Hand-over after the visit to a maker of air conditioners and heating units.

They need a small mains control transformer. It screws to a sheet-steel panel inside the unit and feeds the thermostat, the relays and the control board. They would take 200,000 a year and want to pay about 4.50 US dollars ex works.

**Electrical**
- Supply is 60 Hz, 230 V or 265 V. One transformer serves both; the fitter picks the voltage by the terminal he wires. The line can run 10% high.
- Output is 24 V nominal, 20 VA (0.83 A), continuous. On a nominal line the controls need at least 20 V at full load and must never see more than 32 V unloaded.
- Fitters do short the thermostat wires. That may end the transformer's life, but it must fail open, without fire.
- Their safety rules fix 3 mm from mains parts to earthed metal and 6 mm from the mains winding to the 24 V winding, over surfaces and through air, and a 2,500 V test for one minute.
- No finger may reach a winding or a joint. The line terminal left unused must be covered too.

**Fitting**
- The panel has two holes for No. 8 sheet-metal screws, 60.3 mm apart. It is earthed; there is no earth wire.
- The harness ends in push-on receptacles for 6.3 x 0.8 mm tabs (IEC 61210, UL 310). One can take 80 N to push on or pull off, with the transformer already screwed down.
- Space is 80 mm along the line of the screws, 65 mm across it and 65 mm out from the panel.
- Mass is 450 g at most, because the panel is thin and the units travel by truck.

**Surroundings**
- Air inside the cabinet runs from -30 to 60 °C. It can be damp, but there is no spray.

The designer's answer:

## What the line, the short and the fitter's thumb ask for

Four cases size the transformer:

- **Full load in 60 °C air, line 10% high.** This sets the temperature of the coils.
- **No load.** This sets the highest output voltage.
- **A shorted output.** The windings' own resistance and leakage limit the current.
- **80 N on the tab farthest from the panel.** This tries to tip the transformer off its screws.

## A core between 65 mm and 450 g

| Choice | Taken | Weighed against it | Why the other loses |
|---|---|---|---|
| Core type | E and I sheets, coils on a moulded bobbin | Toroid | 2,400 turns must be threaded through the ring, which the price will not bear |
| Sheet size | EI 57, 57.15 x 47.6 mm | EI 66 | 66 mm plus a 1.5 mm foot exceeds 65 mm; turned round, it covers the screws |
| | | EI 48 | Its window leaves about 63% of the winding room, so copper loss rises from 5 W to over 7 W |
| Stack | 16 mm | 12 mm | 1.87 T at the same turns: saturated |
| | | 20 mm | About 65 g more steel and 7 g more copper: 462 g |
| Coils | Side by side | One over the other | 3 mm margins at both ends take 6 of 25.2 mm; side by side, flanges and groove take 3 mm |
| Stance | Core on edge, tabs parallel to the panel | Core flat, tabs pointing out | The coil and its cover stand 15.5 mm proud of the core, so the foot would need tall legs |
| Mounting | Flat foot, welded on | Strap frame round the core | 186 mm of strip instead of 71 mm |

The stance has a price: a push on a tab now has a lever to the panel. I accept that and check it below.

## One primary for two voltages

The stack holds 31 sheets of 0.5 mm, so the centre leg has 19.05 x 15.5 = 295 mm² of steel. With 2,400 turns on 265 V, the flux density is 265 / (4.44 x 60 x 2,400 x 295e-6) = 1.40 T. A tap at 2,080 turns takes 230 V at the same 0.11 V a turn. A second primary would cost winding room and gain nothing.

The secondary has 260 turns, 20% above the plain ratio, to cover the drop under load. Unloaded it gives 260 x 0.1105 = 28.7 V.

A mean turn is about 100 mm long. The primary in 0.16 mm wire is then about 205 ohms, and the secondary in 0.5 mm wire 2.3 ohms. On the 230 V tap both come to 5.1 ohms seen from the output, or 6.9 ohms at 110 °C. Full load leaves 28.7 - 0.83 x 6.9 = 23.0 V.

## Keeping 265 V out of the thermostat

The bobbin has a bay 11.1 mm wide for each winding. Two 1 mm flanges with a 1 mm groove between them part the bays. On the open faces the flanges stand 1.8 mm above the wire, and the path over them is 6.3 mm.

Inside the core's windows there is no height for that: the flanges stand only 0.2 mm above the wire. A thin moulded shroud therefore covers the coils there. Its lips reach 1.6 mm down the end flanges and give 3.2 mm from coil to core. Its barrier reaches 3 mm into the groove.

Mains tabs stand on one end of the bobbin and 24 V tabs on the other, 28 mm apart.

## A short that ends the transformer, not the cabinet

On the 265 V tap the windings come to 4.7 ohms, so a dead short draws up to 28.7 / 4.7 = 6.1 A cold, or 175 W in the coils. A wire fuse in the 24 V lead would catch this, but not a lasting small overload. A one-shot thermal fuse taped onto the primary feels both. It melts at 150 °C, can be held at 125 °C, and sits in the common lead, so it protects both taps. A square pin in the bobbin joins the primary's start to it.

## Standing up to 80 N, 44.5 mm off the panel

The foot is 71.4 x 20 x 1.5 mm, with 5 mm holes at 60.3 mm. Two 8 mm holes take plug welds, one onto the E stack and one onto the I stack. The welds also earth the core, so the foot's mounting face is wiped bare of varnish.

The worst tab is 44.5 mm from the panel: 80 x 44.5 = 3,560 N·mm. Over 9.7 mm from the screw line to the foot's bearing edge, that is 367 N, or 184 N a screw. Bending the foot over the 4 mm between weld and screw head gives about 184 x 4 / 7.5 = 98 MPa if the full width shares it, and more close to the weld: 184 x 4 / 3 = 245 MPa if only the weld's 8 mm width does. A foot of 1 mm would save 5 g, but it would see about 220 MPa, and mild steel of this grade can yield there. Close to its welds the 1.5 mm foot may yield too, so the stress there must be worked out before release, and the foot made thicker if it is too high. It still needs its 80 N test.

Shelves on the bobbin take the push against the core's face. Lugs on the other face take the pull.

## Closing the two coil faces

Each cover snaps over four barbs on the bobbin, which catch by about 0.75 mm. Its side walls stand on the bobbin, while its other walls stop 0.2 mm off the core, so a stack up to 0.2 mm proud on that face cannot hold the latches open. The terminal cover is the same shell with five slots. Soft caps cover both line tabs, 230 V and 265 V, and the fitter bares only the one he wires. A single cap would have to be moved for a 230 V line, and if he forgot, 265 V would lie bare.

## Pieces and how they are made

| Piece | Material | Process and what it asks |
|---|---|---|
| E and I stacks | Electrical steel M400-50A | Progressive die; the windows of two Es give two Is |
| Foot | Steel DC01, nickel | Progressive die; stays flat |
| Bobbin | PA6-GF30 V0 | Injection moulding with two slides; draft, rounded roots |
| Windings | Enamelled copper | Machine-wound; slots for the leads |
| Wraps | Polyester tape | Wound on over each coil |
| Shrouds, 2 | PA6 V0 | Injection moulding, two plain halves |
| Covers, 2 | PA6 V0 | Injection moulding, slides for the latch windows |
| Tabs, 5 | Brass C260, tinned | Progressive die, coined tip |
| Fuse pin | Brass C260, tinned | Cut from square wire |
| Tab caps, 2 | TPU | Injection moulding; pips strip off the core |

Bought: the thermal fuse (300 V, 1 A), ER70S-6 welding wire, winding wire, tape and sleeves.

## Order of assembly

1. Press the tabs and the pin into the bobbin; wind both coils.
2. Lay the fuse on the primary, solder the leads, tape the coils and test.
3. Push on the shrouds, slide in the E stack, and clamp and weld the I stack.
4. Plug-weld the foot.
5. Dip in varnish with the blades dry, wipe the mounting face, and bake.
6. Snap on the covers, test the earth, test under load, and cap both line tabs.

## Check against the brief

| Target | Verdict |
|---|---|
| 200,000 a year | Not shown: pieces are stamped, moulded, wound or cut by machine, but the times for winding, soldering and welding, and the machines they need, are still to be worked out |
| 4.50 dollars | Not costed; served by scrap-free sheets, the flat foot and one shell for both covers. Material and labour must be priced before release |
| 230 and 265 V | Met, by the tap |
| 20 V or more at 0.83 A | Met: about 23 V hot |
| 32 V or less unloaded | Met: 28.7 V, and 31.6 V on a line 10% high |
| Full load at 60 °C, line 10% high | To be tested; estimated 122 °C at a fuse that holds 125 °C |
| Short fails open, without fire | Both to be tested; expected to open within a minute |
| 3 mm and 6 mm | Met: 3.2 and 6.3 mm |
| 2,500 V | To be tested |
| Finger safety | Met on both voltages while the unused tab's cap is on; the widest gap under a cover is 1.3 mm |
| Screws, tabs | Met: 60.3 mm; 9 mm of blade clear of the cover |
| 80 N on a tab | To be worked out at the foot's welds, then tested: about 98 MPa across the foot, up to 245 MPa close to them; the barbs' grip is unproven |
| 80 x 65 x 65 mm | Met without the harness: 71.4 x 58.0 x 58.7 mm, with the caps. Not met with common straight receptacles: they are about 20 mm long before the wire bends, and only 18 mm is left over the terminal cover. The buyer must be asked whether he can use flag receptacles, whose wire leaves sideways |
| 450 g | Met: 390 g |
| Damp air | To be tested; the coils are varnished but nothing is sealed |
| -30 °C, travel by truck | Not shown; the covers' latches and the soft caps need a cold test, the welded foot a shaking test |

The weak spots are the 3 K left at the fuse and, until the 80 N test, the foot at its welds and the tabs' barbs. A blown fuse scraps the whole transformer. The spare tab is safe only while its cap is on, and the earth depends on a clean wipe before the bake. So after the bake, every unit must pass an earth test between a plate under its foot and a probe that pierces the core's varnish.

design.py (build123d, millimetres) builds the pieces and their assembly, and ends with product, the parts list, where each made piece names the folder of its shop programs. Its other words: bodies: what moves as one, the first standing still; joins: how the copies of a body hold; order: each copy with the way it comes from, and how far; stands: false if it is held, hung or bolted down; mounted: what a wall, door or bench holds; part_of: the larger machine; in_place: wound, tied or threaded where it sits; yearly: how many are made in a year; spec: the ratings, loads, sizes and flows of such a product; tools: tool points with their payload; harnesses: wires and cables with their ends, holds and runs, cut to length.

FILE: design.py
"""20 VA control transformer, 230/265 V to 24 V, with a welded foot and push-on tabs."""
from math import acos, copysign, degrees, radians, tan

from build123d import *


# Core and coil are built lying: x along the coil's axis, y away from the foot, z toward the tabs.
TONGUE = 19.05                        # EI-75 (EI 57) scrapless lamination
LEG = TONGUE / 2                      # the width of outer legs, yokes and windows
CORE_L, CORE_H, WINDOW_L = 5 * LEG, 6 * LEG, 3 * LEG
STACK, SHEET, SHEETS = 16, 0.5, 31
FACE = STACK / 2
BREAK_T, BREAK_BACK = 0.15, 0.05      # the broken part of each punched edge is a step
# Both seams between E and I are fused without filler and sink; the sheets carry these hollows
SEAM_R, SEAM_DEPTH = 3, 1.4
TOP_SEAM_R, TOP_SEAM_DEPTH = 1.2, 0.4                         # narrow, so that the foot lies flat

# Foot
FOOT_L, FOOT_W, FOOT_T, FOOT_R = 71.4, 20, 1.5, 0.3
MOUNT_D, MOUNT_PITCH = 5, 60.3        # for two No. 8 sheet-metal screws
PILOT_D, PILOT_PITCH = 3.2, 15.9
WELD_D, WELD_PITCH = 8, 36            # two plug welds, each in a pierced hole
POOL_SINK = 0.3                       # the pools freeze hollow, below the mounting face

# Bobbin
DRAFT, LEAD_IN, FLARE = 0.5, 0.3, 30
BOBBIN_L = 27.1
BORE_H, BORE_W = TONGUE + 0.35, STACK + 0.5                   # EI bobbin: 0.3 to 1 over the leg
TUBE_H, TUBE_W, TUBE_R = 21.3, 18.4, 1.4
FLANGE_H, FLANGE_W, FLANGE_T, FLANGE_R = 36.7, 37, 0.95, 3
ROOT_R = 0.45                                                 # in the bore and at each flange's root
DIVIDER_T, GROOVE_W = 1, 1                                    # two flanges part the bays
LATCH_PITCH = 26.8                                            # of lugs and barbs
LUG_X, LUG_W, LUG_T, LUG_R = 17.6, 6.4, 1.1, 0.4
LUG_Z = FACE + 0.2                                            # the lugs' underside, and the covers' rim
BARB_X, BARB_W, BARB_FROM, BARB_TO = 16.7, 2.2, 4.6, 8.8      # from and to: off the cover's rim
RIB_X, BARB_WEDGE = 16, 0.1
BARB_PLAY = 0.25                                              # behind each barb, with room for the varnish
RAIL_X, RAIL_L, RAIL_FROM, RAIL_TO = 15.7, 36.4, 13.4, 20     # terminal rails
LEAD_SLOT_W, LEAD_SLOT_FROM = 1.6, 9.8
POCKET_D = 5.8

# Windings: 1.4 T in the core; 28.8 V without load; at full load 23.6 V in air at 25 C, and 23 V at 60 C
# The enamel is grade 1: the primary lies in 40 layers of 60 turns, 7.3 high, the secondary in 13 of 20, 7.1 high
HZ, VA, LINE_VOLTS, TAP_VOLTS = 60, 20, 265, 230
PRIMARY_TURNS, TAP_TURNS, PRIMARY_WIRE, PRIMARY_AMPS = 2400, 2080, 0.16, 0.115
SECONDARY_TURNS, SECONDARY_WIRE, SECONDARY_AMPS = 260, 0.5, 0.83
BAY_W = (BOBBIN_L - GROOVE_W) / 2 - DIVIDER_T - FLANGE_T
BAY_X = (BOBBIN_L - BAY_W) / 2 - FLANGE_T
BUILD, WRAP_T = 7.5, 0.15
COIL_TOP = TUBE_W / 2 + BUILD
# At full load in air at 60 C the fuse runs at 109 C, and at 122 C on a line that is 10% high
FUSE_L, FUSE_W, FUSE_T, FUSE_R, FUSE_PITCH = 6.6, 6.2, 2.5, 0.5, 3.6
FUSE_X, FUSE_Z = -5.3, COIL_TOP + FUSE_T / 2                  # on the primary's top layer

# Shrouds: creepage and clearance are 3.2 from a winding to the earthed core, and 6.3 from one winding to the other
SHROUD_T, SHROUD_L, SHROUD_R = 0.6, 29, 0.25
LIP_L, LIP_H, BARRIER_H = 26.4, 1.6, 3                        # over the end flanges, and into the groove
SHROUD_W = BOBBIN_L + 2 * SHROUD_T

# Tabs: the blade is the 6.3 x 0.8 quick-connect tab of IEC 61210 and UL 310
TAB_W, TAB_T, TAB_L, TAB_LEAD = 6.35, 0.81, 12.5, 0.9         # 9 of its length stands clear of the cover
BEVEL_L, BEVEL = 1.2, 10                                      # on both faces of the tip
DETENT_D, DETENT_BACK = 1.8, 4.5
SHOULDER_W, SHOULDER_L, NECK_W, NECK_L = 7, 1, 5.3, 1.5
TANG_W, TANG_L = 5.6, 5.6
TEETH, TOOTH_H, TOOTH_RAMP, TOOTH_LAND = 3, 0.25, 1.3, 0.3    # barbs that bite into the rail
GRIP_W, GRIP_T = 0.08, 0.06           # the pocket is this much tighter than the tang's plain part
TAB_X, TAB_PITCH = 14.4, 9.6
OUTER, INNER = 1.5 * TAB_PITCH, 0.5 * TAB_PITCH
TABS = [(-TAB_X, OUTER),              # common
        (-TAB_X, -INNER),             # 230 V, capped while it is not in use
        (-TAB_X, -OUTER),             # 265 V, likewise
        (TAB_X, -OUTER),              # 24 V
        (TAB_X, OUTER)]               # 24 V return
SPARE_POCKETS = [(TAB_X, -INNER), (TAB_X, INNER)]             # they core out the rail
PIN_AT = (-TAB_X, INNER)                                      # joins the primary's start to the fuse
PIN_W, PIN_HOLE, PIN_IN, PIN_OUT = 1, 1.2, 3.3, 2.4           # square wire, whose corners bite
CAP_W, CAP_T, CAP_L, CAP_R = 8.4, 3.4, 11, 0.8
CAP_END, CAP_SLIT, CAP_STRETCH = 1, 1.3, 0.4
PIP_BITE, PIP_RAMP = 0.3, 45

# Covers: each side wall stands on the bobbin's lugs, bears on its ribs, and closes behind its barbs
COVER_W, COVER_H, COVER_D, COVER_R, COVER_DRAFT = 33.6, 40.6, 15.3, 1.1, 0.6
COVER_WALL = 0.8
COVER_TOP = LUG_Z + COVER_D
RELIEF_L, RELIEF_SLOPE = 38.2, 80                             # where the side walls are cut back for the lugs
LATCH_PLAY, CORNER_R = 0.2, 0.2                               # beside each barb
SLOT_PLAY = 0.15                                              # round each blade


def stack_of(outline):
    """Laminations of one outline; their edges give the stack its fine ribs."""
    pitch = STACK / SHEETS
    with BuildPart() as stack:
        with BuildSketch(Plane.XY.offset(-FACE)):
            add(outline)
            offset(amount=-BREAK_BACK, kind=Kind.INTERSECTION)
        extrude(amount=STACK)
        with BuildSketch(*[Plane.XY.offset(i * pitch - FACE) for i in range(SHEETS)]):
            add(outline)
        extrude(amount=pitch - BREAK_T)
    return stack.part


def seam_hollows():
    with BuildSketch() as hollows:
        for side, radius, depth in (1, SEAM_R, SEAM_DEPTH), (-1, TOP_SEAM_R, TOP_SEAM_DEPTH):
            with Locations((-WINDOW_L / 2, side * (CORE_H / 2 + radius - depth))):
                Circle(radius)
    return hollows.sketch


def make_e_stack():
    with BuildSketch() as outline:
        with Locations((LEG / 2, 0)):
            Rectangle(CORE_L - LEG, CORE_H)
        with GridLocations(0, TONGUE + LEG, 1, 2):
            Rectangle(WINDOW_L, LEG, mode=Mode.SUBTRACT)
        add(seam_hollows(), mode=Mode.SUBTRACT)
    return stack_of(outline.sketch)


def make_i_stack():
    with BuildSketch() as outline:
        with Locations(((LEG - CORE_L) / 2, 0)):
            Rectangle(LEG, CORE_H)
        add(seam_hollows(), mode=Mode.SUBTRACT)
    return stack_of(outline.sketch)


def make_foot():
    """A flat stamping, whose upper edge the die rolls."""
    with BuildPart() as foot:
        with BuildSketch():
            SlotOverall(FOOT_L, FOOT_W)
            for diameter, pitch in (MOUNT_D, MOUNT_PITCH), (WELD_D, WELD_PITCH), (PILOT_D, PILOT_PITCH):
                with GridLocations(pitch, 0, 2, 1):
                    Circle(diameter / 2, mode=Mode.SUBTRACT)
        extrude(amount=FOOT_T)
        fillet(foot.faces().sort_by(Axis.Z)[-1].outer_wire().edges(), FOOT_R)
    return foot.part


def make_weld_filler():
    """The filler metal as it freezes in a hole of the foot; its fusion into foot and core is not drawn"""
    with BuildPart() as pool:
        with BuildSketch(Plane.XZ):
            with BuildLine():
                wall = Polyline((0, FOOT_T - POOL_SINK), (0, 0), (WELD_D / 2, 0), (WELD_D / 2, FOOT_T))
                TangentArc(wall @ 0, wall @ 1, tangent=(1, 0))
            make_face()
        revolve()
    return pool.part


def drafted_section(height, width, radius):
    """A section across the coil's axis that narrows to both sides of the parting plane."""
    edge = height / 2 - width / 2 * tan(radians(DRAFT))
    with BuildSketch() as section:
        Polygon((0, 0), (height / 2, 0), (edge, width / 2), (0, width / 2), align=None)
        fillet(section.vertices().group_by(Axis.Y)[-1].sort_by(Axis.X)[-1], radius)
        mirror(about=Plane.XZ)
        mirror(about=Plane.YZ)
    return section.sketch


def room_between_flanges(width):
    """It widens to both sides of the parting plane, and is rounded where the flanges meet the tube."""
    with BuildPart() as room:
        with BuildSketch():
            Rectangle(width, CORE_H)
        extrude(amount=RAIL_TO, taper=-DRAFT)
        with BuildSketch(Plane.YZ):
            add(drafted_section(TUBE_H, TUBE_W, TUBE_R))
        extrude(amount=width, both=True, mode=Mode.SUBTRACT)
        fillet(room.edges(Select.NEW), ROOT_R)
        mirror(about=Plane.XY)
    return room.part


def make_bobbin():
    """Four flanges on a tube: one half is built and mirrored, then the rails get their pockets."""
    end, lug_z, shelf_l = BOBBIN_L / 2, LUG_Z + LUG_T / 2, LATCH_PITCH + LUG_W
    with BuildPart() as bobbin:
        with BuildSketch(Plane.YZ):
            add(drafted_section(FLANGE_H, FLANGE_W, FLANGE_R))
        extrude(amount=end)
        fillet(bobbin.edges().group_by(Axis.X)[-1], SHROUD_R)
        # Terminal rail, on a stem that leaves room for the shrouds
        with BuildSketch(Plane.YZ.offset(end - FLANGE_T)):
            for length, low in (RAIL_L, RAIL_FROM), (shelf_l, lug_z):
                with Locations((0, low)):
                    Rectangle(length, RAIL_TO - low, align=(Align.CENTER, Align.MIN))
        extrude(amount=RAIL_X - end + FLANGE_T)
        # Winding bay and groove, which leave the tube
        for x, width in (BAY_X, BAY_W), (0, GROOVE_W):
            with Locations((x, 0, 0)):
                add(room_between_flanges(width), mode=Mode.SUBTRACT)
        # Two lugs on the core's front face
        with BuildSketch(Plane.YZ.offset(end)):
            with Locations((0, -lug_z)), GridLocations(LATCH_PITCH, 0, 2, 1):
                Rectangle(LUG_W, LUG_T)
            # A shelf on its back face carries the rail and keeps the leads off the core
            with Locations((0, lug_z)):
                Rectangle(shelf_l, LUG_T)
        extrude(amount=LUG_X - end, taper=DRAFT)
        fillet(bobbin.edges().group_by(Axis.X)[-1], LUG_R)
        # Bore, widening toward its mouth, with a lead-in for the core's leg
        with BuildSketch(Plane.YZ):
            RectangleRounded(BORE_H, BORE_W, ROOT_R)
        extrude(amount=LUG_X, taper=-DRAFT, mode=Mode.SUBTRACT)
        with BuildSketch(Plane.YZ.offset(end - 2 * LEAD_IN)):
            with Locations((0, -LEAD_IN / 2)):
                RectangleRounded(BORE_H, BORE_W - LEAD_IN, ROOT_R)
        extrude(amount=2 * LEAD_IN, taper=-FLARE, mode=Mode.SUBTRACT)
        # Latches for both covers: a rib that centres the wall, then a barb with a ramp to go on
        catch = LUG_Z + BARB_FROM + BARB_PLAY
        with BuildSketch(Plane.XZ.offset(LATCH_PITCH / 2), Plane.XZ.offset(-LATCH_PITCH / 2)):
            Polygon((end, lug_z), (RIB_X, lug_z), (RIB_X, catch), (BARB_X, catch + BARB_WEDGE),
                    (RAIL_X, LUG_Z + BARB_TO), (end, FLANGE_W / 2), align=None)
            mirror(about=Plane.XZ)
        extrude(amount=BARB_W / 2, both=True)
        # Slots in which the leads climb clear of the windings' sides
        with BuildSketch(Plane.XY.offset(LEAD_SLOT_FROM)):
            with Locations((TAB_X, 0)), GridLocations(0, TAB_PITCH, 1, 3):
                Rectangle(LEG, LEAD_SLOT_W)
        extrude(amount=RAIL_TO - LEAD_SLOT_FROM, taper=-DRAFT, mode=Mode.SUBTRACT)
        mirror(about=Plane.YZ)
        # Pockets for the tabs and the pin, with chamfered mouths
        with BuildSketch(Plane.XY.offset(RAIL_TO)):
            with Locations(TABS + SPARE_POCKETS):
                Rectangle(TAB_T - GRIP_T, TANG_W - GRIP_W)
        extrude(amount=-POCKET_D, mode=Mode.SUBTRACT)
        with Locations((*PIN_AT, RAIL_TO)):
            Hole(PIN_HOLE / 2, PIN_IN)
        tops = bobbin.faces().group_by(Axis.Z)[-1]
        mouths = ShapeList(edge for top in tops for mouth in top.inner_wires() for edge in mouth.edges())
        chamfer(mouths - mouths.filter_by(Axis.X), LEAD_IN)
    return bobbin.part


def coil_section(rise):
    """The outline of a coil that stands so high above the tube."""
    return RectangleRounded(TUBE_H + 2 * rise, TUBE_W + 2 * rise, TUBE_R + rise, mode=Mode.PRIVATE)


def band(inner, outer):
    """What fills a bay between two outlines; the turns are drawn as one body"""
    with BuildPart() as ring:
        with BuildSketch(Plane.YZ):
            add(outer)
            add(inner, mode=Mode.SUBTRACT)
        extrude(amount=BAY_W / 2, both=True)
    return ring.part


def winding():
    """Its first layer lies in the rounded roots of the flanges."""
    turns = band(coil_section(0), coil_section(BUILD))
    with BuildPart() as coil:
        add(turns)
        fillet([edge for side in coil.faces().filter_by(Axis.X) for edge in side.inner_wires()[0].edges()], ROOT_R)
    return coil.part


def make_primary_winding():
    return winding()


def make_secondary_winding():
    return winding()


def make_coil_wrap():
    return band(coil_section(BUILD), coil_section(BUILD + WRAP_T))  # polyester tape on the secondary


def section_over_fuse(rise):
    """The primary's outline with the fuse on it: straight from the coil's corners to the fuse's edges."""
    crest, corners = COIL_TOP + FUSE_T - FUSE_R, []
    for side in 1, -1:
        coil = Vector(side * (TUBE_H / 2 - TUBE_R), TUBE_W / 2 - TUBE_R)
        edge = Vector(INNER + side * (FUSE_W / 2 - FUSE_R), crest)
        lean = degrees(acos((TUBE_R + BUILD - FUSE_R) / (edge - coil).length))
        out = (edge - coil).normalized().rotate(Axis.Z, -side * lean)
        corners += [coil, coil + out * (TUBE_R + BUILD + rise), edge + out * (FUSE_R + rise), edge][::side]
    with BuildSketch() as section:
        add(coil_section(BUILD + rise))
        Polygon(*corners, align=None)
        with Locations((INNER, crest)):
            SlotOverall(FUSE_W + 2 * rise, 2 * (FUSE_R + rise))
    return section.sketch


def make_fuse_wrap():
    return band(section_over_fuse(0), section_over_fuse(WRAP_T))  # the primary's tape


def make_thermal_fuse():
    with BuildPart() as fuse:
        Box(FUSE_L, FUSE_W, FUSE_T)
        fillet(fuse.edges().filter_by(Axis.X), FUSE_R)
    return fuse.part


def make_coil_shroud():
    """A wall between the coils and an outer leg: lips grip the end flanges, a barrier enters the groove"""
    with BuildPart() as shroud:
        with BuildSketch(Plane.XZ) as section:
            Rectangle(SHROUD_W, SHROUD_T, align=(Align.CENTER, Align.MIN))
            Rectangle(SHROUD_T, BARRIER_H, align=(Align.CENTER, Align.MAX))
            with GridLocations(SHROUD_W - SHROUD_T, 0, 2, 1):
                Rectangle(SHROUD_T, LIP_H, align=(Align.CENTER, Align.MAX))
            *tips, roots, shoulders = section.vertices().group_by(Axis.Y)
            fillet([*tips[0], *tips[1], *roots], SHROUD_R)
            fillet(shoulders, SHROUD_R + SHROUD_T)
        extrude(amount=SHROUD_L / 2, both=True)
        # The lips end short of the terminal rails, at both ends, so that it fits either way round
        with GridLocations(SHROUD_W, SHROUD_L, 2, 2):
            Box(2 * (SHROUD_T + SHROUD_R), SHROUD_L - LIP_L, 2 * BARRIER_H, mode=Mode.SUBTRACT)
    return shroud.part


def make_fuse_pin():
    with BuildPart() as pin:
        with BuildSketch(Plane.XY.offset(-PIN_IN)):
            Rectangle(PIN_W, PIN_W)
        extrude(amount=PIN_IN + PIN_OUT)
    return pin.part


def tab_outline():
    """Toothed tang, shoulder, a neck for the lead, and blade. The shoulder's seat is y = 0."""
    tang, shoulder, neck, blade = TANG_W / 2, SHOULDER_W / 2, NECK_W / 2, TAB_W / 2
    side = []
    for i in range(TEETH):
        y, pitch = i * (TOOTH_RAMP + TOOTH_LAND) - TANG_L, TOOTH_RAMP + TOOTH_LAND
        side += [(tang - TOOTH_H, y), (tang + TOOTH_H, y + TOOTH_RAMP), (tang + TOOTH_H, y + pitch)]
    side += [(tang, y + pitch), (tang, 0), (shoulder, 0), (shoulder, SHOULDER_L), (neck, SHOULDER_L),
             (neck, SHOULDER_L + NECK_L), (blade, SHOULDER_L + NECK_L), (blade, TAB_L - TAB_LEAD),
             (blade - TAB_LEAD, TAB_L)]
    return side + [(-x, y) for x, y in reversed(side)]


def make_tab():
    with BuildPart() as tab:
        with BuildSketch():
            Polygon(*tab_outline(), align=None)
            with Locations((0, TAB_L - DETENT_BACK)):
                Circle(DETENT_D / 2, mode=Mode.SUBTRACT)
        extrude(amount=TAB_T / 2, both=True)
        with BuildSketch(Plane.YZ):
            Polygon((TAB_L - BEVEL_L, TAB_T / 2), (TAB_L, TAB_T / 2 - BEVEL_L * tan(radians(BEVEL))),
                    (TAB_L, TAB_T / 2), align=None)
            mirror(about=Plane.XZ)
        extrude(amount=TAB_W, both=True, mode=Mode.SUBTRACT)
    return tab.part


def make_tab_cap():
    with BuildPart() as cap:
        with BuildSketch():
            RectangleRounded(CAP_T, CAP_W, CAP_R)
        extrude(amount=CAP_L, taper=DRAFT)
        fillet(cap.edges().group_by(Axis.Z)[-1], CAP_R / 2)
        # The slit is narrower than the blade, whose chamfers stretch it
        with BuildSketch():
            RectangleRounded(CAP_SLIT, TAB_W - CAP_STRETCH, CORNER_R)
        extrude(amount=CAP_L - CAP_END, taper=DRAFT, mode=Mode.SUBTRACT)
        # A pip on each wall drops into the blade's detent hole
        with BuildSketch(Plane.YZ.offset(-CAP_SLIT / 2)):
            with Locations((0, RAIL_TO + TAB_L - DETENT_BACK - COVER_TOP)):
                Circle(DETENT_D / 2)
        pip = extrude(amount=(CAP_SLIT - TAB_T) / 2 + PIP_BITE, taper=PIP_RAMP)
        mirror(pip, about=Plane.YZ)
    return cap.part


def latch_windows():
    with BuildPart() as windows:
        with BuildSketch(Plane.YZ.offset(COVER_W / 2), Plane.YZ.offset(-COVER_W / 2)):
            with Locations((0, (BARB_FROM + BARB_TO) / 2)), GridLocations(LATCH_PITCH, 0, 2, 1):
                RectangleRounded(BARB_W + 2 * LATCH_PLAY, BARB_TO - BARB_FROM, CORNER_R)
        extrude(amount=2 * COVER_WALL, both=True)
    return windows.part


def lug_relief():
    with BuildPart() as relief:
        with BuildSketch(Plane.YZ) as notch:
            Trapezoid(RELIEF_L, LUG_T, RELIEF_SLOPE, align=(Align.CENTER, Align.MIN))
            fillet(notch.vertices().group_by(Axis.Y)[-1], CORNER_R)
        extrude(amount=COVER_W, both=True)
    return relief.part


def tab_slots():
    with BuildPart() as slots:  # funnels that find the blades, and steady them against a side push
        with BuildSketch(Plane.XY.offset(COVER_D)):
            with Locations(TABS):
                RectangleRounded(TAB_T + 2 * SLOT_PLAY, TAB_W + 2 * SLOT_PLAY, CORNER_R)
        extrude(amount=-COVER_WALL, taper=-FLARE)
    return slots.part


def make_front_cover():
    with BuildPart() as cover:
        with BuildSketch():
            Rectangle(COVER_W, COVER_H)
        extrude(amount=COVER_D, taper=COVER_DRAFT)
        rim = cover.edges().group_by(Axis.Z)[0]
        fillet([edge for edge in cover.edges() if edge not in rim], COVER_R)
        offset(amount=-COVER_WALL, openings=cover.faces().sort_by(Axis.Z)[0])
        add([lug_relief(), latch_windows()], mode=Mode.SUBTRACT)
    return cover.part


def make_terminal_cover():
    with BuildPart() as cover:  # the same shell, with a slot for each blade
        add(make_front_cover())
        add(tab_slots(), mode=Mode.SUBTRACT)
    return cover.part


UPRIGHT = Location((0, 0, CORE_H / 2), (-90, 0, 0))

if __name__ == "__main__":
    filler, shroud, tab, cap = make_weld_filler(), make_coil_shroud(), make_tab(), make_tab_cap()
    assembly = Compound(children=[
        UPRIGHT * make_e_stack(),  # E stack-1
        UPRIGHT * make_i_stack(),  # I stack-1
        Location((0, 0, CORE_H)) * make_foot(),  # Foot-1
        *[Location((side * WELD_PITCH / 2, 0, CORE_H)) * filler for side in (-1, 1)],  # Weld filler
        UPRIGHT * make_bobbin(),  # Bobbin-1
        UPRIGHT * Location((-BAY_X, 0, 0)) * make_primary_winding(),  # Primary winding-1
        UPRIGHT * Location((BAY_X, 0, 0)) * make_secondary_winding(),  # Secondary winding-1
        UPRIGHT * Location((BAY_X, 0, 0)) * make_coil_wrap(),  # Coil wrap-1
        UPRIGHT * Location((-BAY_X, 0, 0)) * make_fuse_wrap(),  # Fuse wrap-1
        UPRIGHT * Location((FUSE_X, INNER, FUSE_Z)) * make_thermal_fuse(),  # Thermal fuse-1
        UPRIGHT * Location((0, FLANGE_H / 2, 0), (-90, 0, 0)) * shroud,  # Coil shroud-1
        UPRIGHT * Location((0, -FLANGE_H / 2, 0), (90, 0, 0)) * shroud,  # Coil shroud-2
        *[UPRIGHT * Location((x, y, RAIL_TO), (90, 90, 0)) * tab for x, y in TABS],  # Tab
        UPRIGHT * Location((*PIN_AT, RAIL_TO)) * make_fuse_pin(),  # Fuse pin-1
        UPRIGHT * Location((0, 0, -LUG_Z), (0, 180, 0)) * make_front_cover(),  # Front cover-1
        UPRIGHT * Location((0, 0, LUG_Z)) * make_terminal_cover(),  # Terminal cover-1
        *[UPRIGHT * Location((x, y, COVER_TOP)) * cap for x, y in TABS[1:3]],  # Tab cap
    ])

PRIMARY, SECONDARY, FUSE, PIN = "Primary winding-1", "Secondary winding-1", "Thermal fuse-1", "Fuse pin-1"
TAB_COPIES = [f"Tab-{i + 1}" for i in range(len(TABS))]
START, TAP, FINISH = 0.15, 0.8, 0.95  # the share of the build at which a lead leaves its winding
NECK_Z, SLOT_SIDE = RAIL_TO + SHOULDER_L + NECK_L / 2, LEAD_SLOT_W / 4
BESIDE, SLEEVE_D = 0.8, 1             # a lead lies so far from the middle of its tab or pin; the fuse's sleeves
FINE, THICK, SLEEVED = "AWG34 PTFE white", "AWG24 enamel orange", "AWG24 PTFE white"
STEEL, NYLON = "electrical steel M400-50A", "PA6 V0"
BROWN, NATURAL, YELLOW = "#43322d varnish", "#ece6d3 plastic", "#e3cf7a plastic"


def upright(x, y, z):
    return [x, z, CORE_H / 2 - y]


def coil_end(copy, y, share):
    """A lead comes out of the winding's side into a slot of the flange, and climbs toward the tabs."""
    side = -1 if copy == PRIMARY else 1
    at = upright(side * (BAY_X + BAY_W / 2), y, TUBE_W / 2 + share * BUILD)
    return {"on": copy, "by": "lead", "at": at, "out": [side * tan(radians(30)), 1, 0]}


def joint(copy, x, y, slot):
    """A lead is wrapped round a tab's neck or the pin and soldered; it is drawn lying against it"""
    return {"on": copy, "by": "solder", "at": upright(x, y, NECK_Z), "out": [0, 0, copysign(1, y - slot)]}


def tab_end(number, slot):
    x, y = TABS[number - 1]
    return joint(f"Tab-{number}", x - copysign(BESIDE, x), y, slot)


def pin_end(side):
    return joint(PIN, side * BESIDE - TAB_X, INNER, 0)


def lead(net, start, length, finish, wire, amps, via=()):
    return {"name": net, "after": FUSE, "ends": {"a": start, "b": finish},
            "runs": [{"via": ["a", length, *via, "b"], "dressed": bool(via)}],
            "wires": [[net, "a.1", "b.1", wire, amps]]}


def fuse_lead(net, side, length, finish):
    """A solid lead of the fuse is bent along the coil under the tape, and up through a slot."""
    at, slot = upright(FUSE_X - FUSE_L / 2, INNER + side * FUSE_PITCH / 2, FUSE_Z), INNER + side * TAB_PITCH / 2
    via = [upright(-BOBBIN_L / 2, slot, COIL_TOP + SLEEVE_D / 2), upright(-TAB_X, slot, RAIL_TO)]
    return lead(net, {"on": FUSE, "by": "lead", "at": at, "out": [-1, 0, -side]}, length, finish, SLEEVED,
                PRIMARY_AMPS, via)


product = {
    "name": "HVAC control transformer 20 VA, 230/265 V to 24 V",
    "yearly": 200000,
    "pieces": {
        "E stack": {"folder": "e_stack", "material": STEEL, "finish": BROWN},
        "I stack": {"folder": "i_stack", "material": STEEL, "finish": BROWN},
        "Foot": {"folder": "foot", "material": "steel DC01", "finish": "nickel"},
        # The wire is bought on the spool; the torch melts 135 mm of it into each of the foot's two plug holes
        "Weld filler": {"bought": "welding wire ER70S-6, 0.8 mm, as deposited", "material": "mild steel S235",
                      "finish": "dark grey steel"},
        "Bobbin": {"folder": "bobbin", "material": "PA6-GF30 V0", "finish": "#d2a877 plastic"},
        "Primary winding": {"folder": "primary_winding", "material": "copper winding", "finish": "copper"},
        "Secondary winding": {"folder": "secondary_winding", "material": "copper winding", "finish": "copper"},
        "Coil wrap": {"folder": "coil_wrap", "material": "insulation winding", "finish": YELLOW},
        "Fuse wrap": {"folder": "fuse_wrap", "material": "insulation winding", "finish": YELLOW},
        "Coil shroud": {"folder": "coil_shroud", "material": NYLON, "finish": NATURAL},
        "Thermal fuse": {"bought": "thermal fuse 150 C (holds 125 C) 300 V 1 A, radial leads",
                         "finish": "black plastic", "grams": 0.3},
        "Fuse pin": {"folder": "fuse_pin", "material": "brass C260", "finish": "tin"},
        "Tab": {"folder": "tab", "material": "brass C260", "finish": "tin"},
        "Front cover": {"folder": "front_cover", "material": NYLON, "finish": NATURAL},
        "Terminal cover": {"folder": "terminal_cover", "material": NYLON, "finish": NATURAL},
        "Tab cap": {"folder": "tab_cap", "material": "TPU", "finish": NATURAL},
    },
    "bodies": {"transformer": ["E stack-1"]},
    "joins": [
        ["I stack-1", "E stack-1", "weld"],               # TIG across both outer legs; the centre leg butts
        ["Foot-1", "E stack-1", "weld"],                  # MIG plug welds, one on each stack; they earth the core
        ["Foot-1", "I stack-1", "weld"],
        ["Weld filler-1", "Foot-1", "weld"],
        ["Weld filler-2", "Foot-1", "weld"],
        ["Bobbin-1", "E stack-1", "glue"],                # shut in by the core, and set fast by varnish
        [PRIMARY, "Bobbin-1", "glue"],                    # both are wound tight and varnished
        [SECONDARY, "Bobbin-1", "glue"],
        [FUSE, PRIMARY, "glue"],                          # taped down on the wire, and bedded in varnish
        ["Fuse wrap-1", PRIMARY, "glue"],                 # the tape's adhesive
        ["Coil wrap-1", SECONDARY, "glue"],
        ["Coil shroud-1", "Bobbin-1", "glue"],            # both are shut in by the core and varnished
        ["Coil shroud-2", "Bobbin-1", "glue"],
        *[[copy, "Bobbin-1", "press"] for copy in TAB_COPIES],    # held by their barbs
        [PIN, "Bobbin-1", "press"],
        ["Front cover-1", "Bobbin-1", "snap"],
        ["Terminal cover-1", "Bobbin-1", "snap"],
        ["Tab cap-1", "Tab-2", "press"],                  # stretched on by hand; their pips also catch
        ["Tab cap-2", "Tab-3", "press"],
    ],
    "harnesses": [                                        # soldered before the varnish, which sets them
        lead("L 265V", coil_end(PRIMARY, -TAB_PITCH - SLOT_SIDE, FINISH), 9, tab_end(3, -TAB_PITCH), FINE,
             PRIMARY_AMPS),
        lead("L 230V", coil_end(PRIMARY, -TAB_PITCH + SLOT_SIDE, TAP), 9, tab_end(2, -TAB_PITCH), FINE, PRIMARY_AMPS),
        lead("COM fused", coil_end(PRIMARY, 0, START), 15, pin_end(-1), FINE, PRIMARY_AMPS),
        fuse_lead("COM link", -1, 13, pin_end(1)),
        fuse_lead("COM", 1, 13, tab_end(1, TAB_PITCH)),
        lead("24V", coil_end(SECONDARY, -TAB_PITCH, FINISH), 8.5, tab_end(4, -TAB_PITCH), THICK, SECONDARY_AMPS),
        lead("24V return", coil_end(SECONDARY, TAB_PITCH, START), 15, tab_end(5, TAB_PITCH), THICK, SECONDARY_AMPS),
    ],
    "order": [
        {"put": ["Bobbin-1"]},
        {"put": [*TAB_COPIES, PIN], "from": [0, 1, 0], "travel": 10},
        {"put": [PRIMARY], "in_place": "wound"},
        {"put": [SECONDARY], "in_place": "wound"},
        {"put": [FUSE], "from": [0, 1, 0], "travel": 20},
        {"put": ["Fuse wrap-1", "Coil wrap-1"], "in_place": "wound"},
        {"put": ["Coil shroud-1"], "from": [0, 0, -1], "travel": 5},
        {"put": ["Coil shroud-2"], "from": [0, 0, 1], "travel": 5},
        {"put": ["E stack-1"], "from": [1, 0, 0], "travel": 35},
        {"put": ["I stack-1"], "from": [-1, 0, 0], "travel": 10},
        {"put": ["Foot-1"], "from": [0, 0, 1], "travel": 10},
        {"put": ["Weld filler-1", "Weld filler-2"], "from": [0, 0, 1], "travel": 10},
        # With its foot welded on, the unit is dipped tabs up, to the top of their necks, and baked at 120 C.
        # The blades stay dry, and the mounting face is wiped before the oven, so that it earths through bare metal.
        {"put": ["Front cover-1"], "from": [0, -1, 0], "travel": 15},
        {"put": ["Terminal cover-1"], "from": [0, 1, 0], "travel": 30},
        {"put": ["Tab cap-1", "Tab cap-2"], "from": [0, 1, 0], "travel": 12},
    ],
    "stands": False,
    "mounted": ["Foot-1"],
    "part_of": "air conditioner",
    "spec": {
        # The higher tap's volts, the lower tap's amps, the output in VA, and a shorted secondary's kA
        "volts": LINE_VOLTS, "amps": PRIMARY_AMPS, "hz": HZ, "watts": VA, "watts_lost": 5.9, "ka": 0.005,
        "cooling": "AN", "ip": 0, "grams": 390, "celsius": [-30, 60],
        "size": [FOOT_L, 2 * COVER_TOP + CAP_L, CORE_H + FOOT_T],
        "mates": [["Foot-1", f"holes {MOUNT_PITCH}"], ["E stack-1", "EI core 57"],
                  ["Bobbin-1", "EI bobbin 57", upright(BOBBIN_L / 2, 0, 0), [1, 0, 0]],
                  *[[copy, "quick-connect tab 6.3"] for copy in TAB_COPIES]],
        "swap": {"pull": [0, 0, -1], "grip": "E stack-1", "live": False, "tools": True},
        "loads": [{"on": "Tab-1", "newtons": 80, "way": [0, -1, 0]},      # a receptacle is pushed on, far from the foot
                  {"on": "Tab-1", "newtons": 80, "way": [0, 1, 0]}],      # and pulled off
    },
}
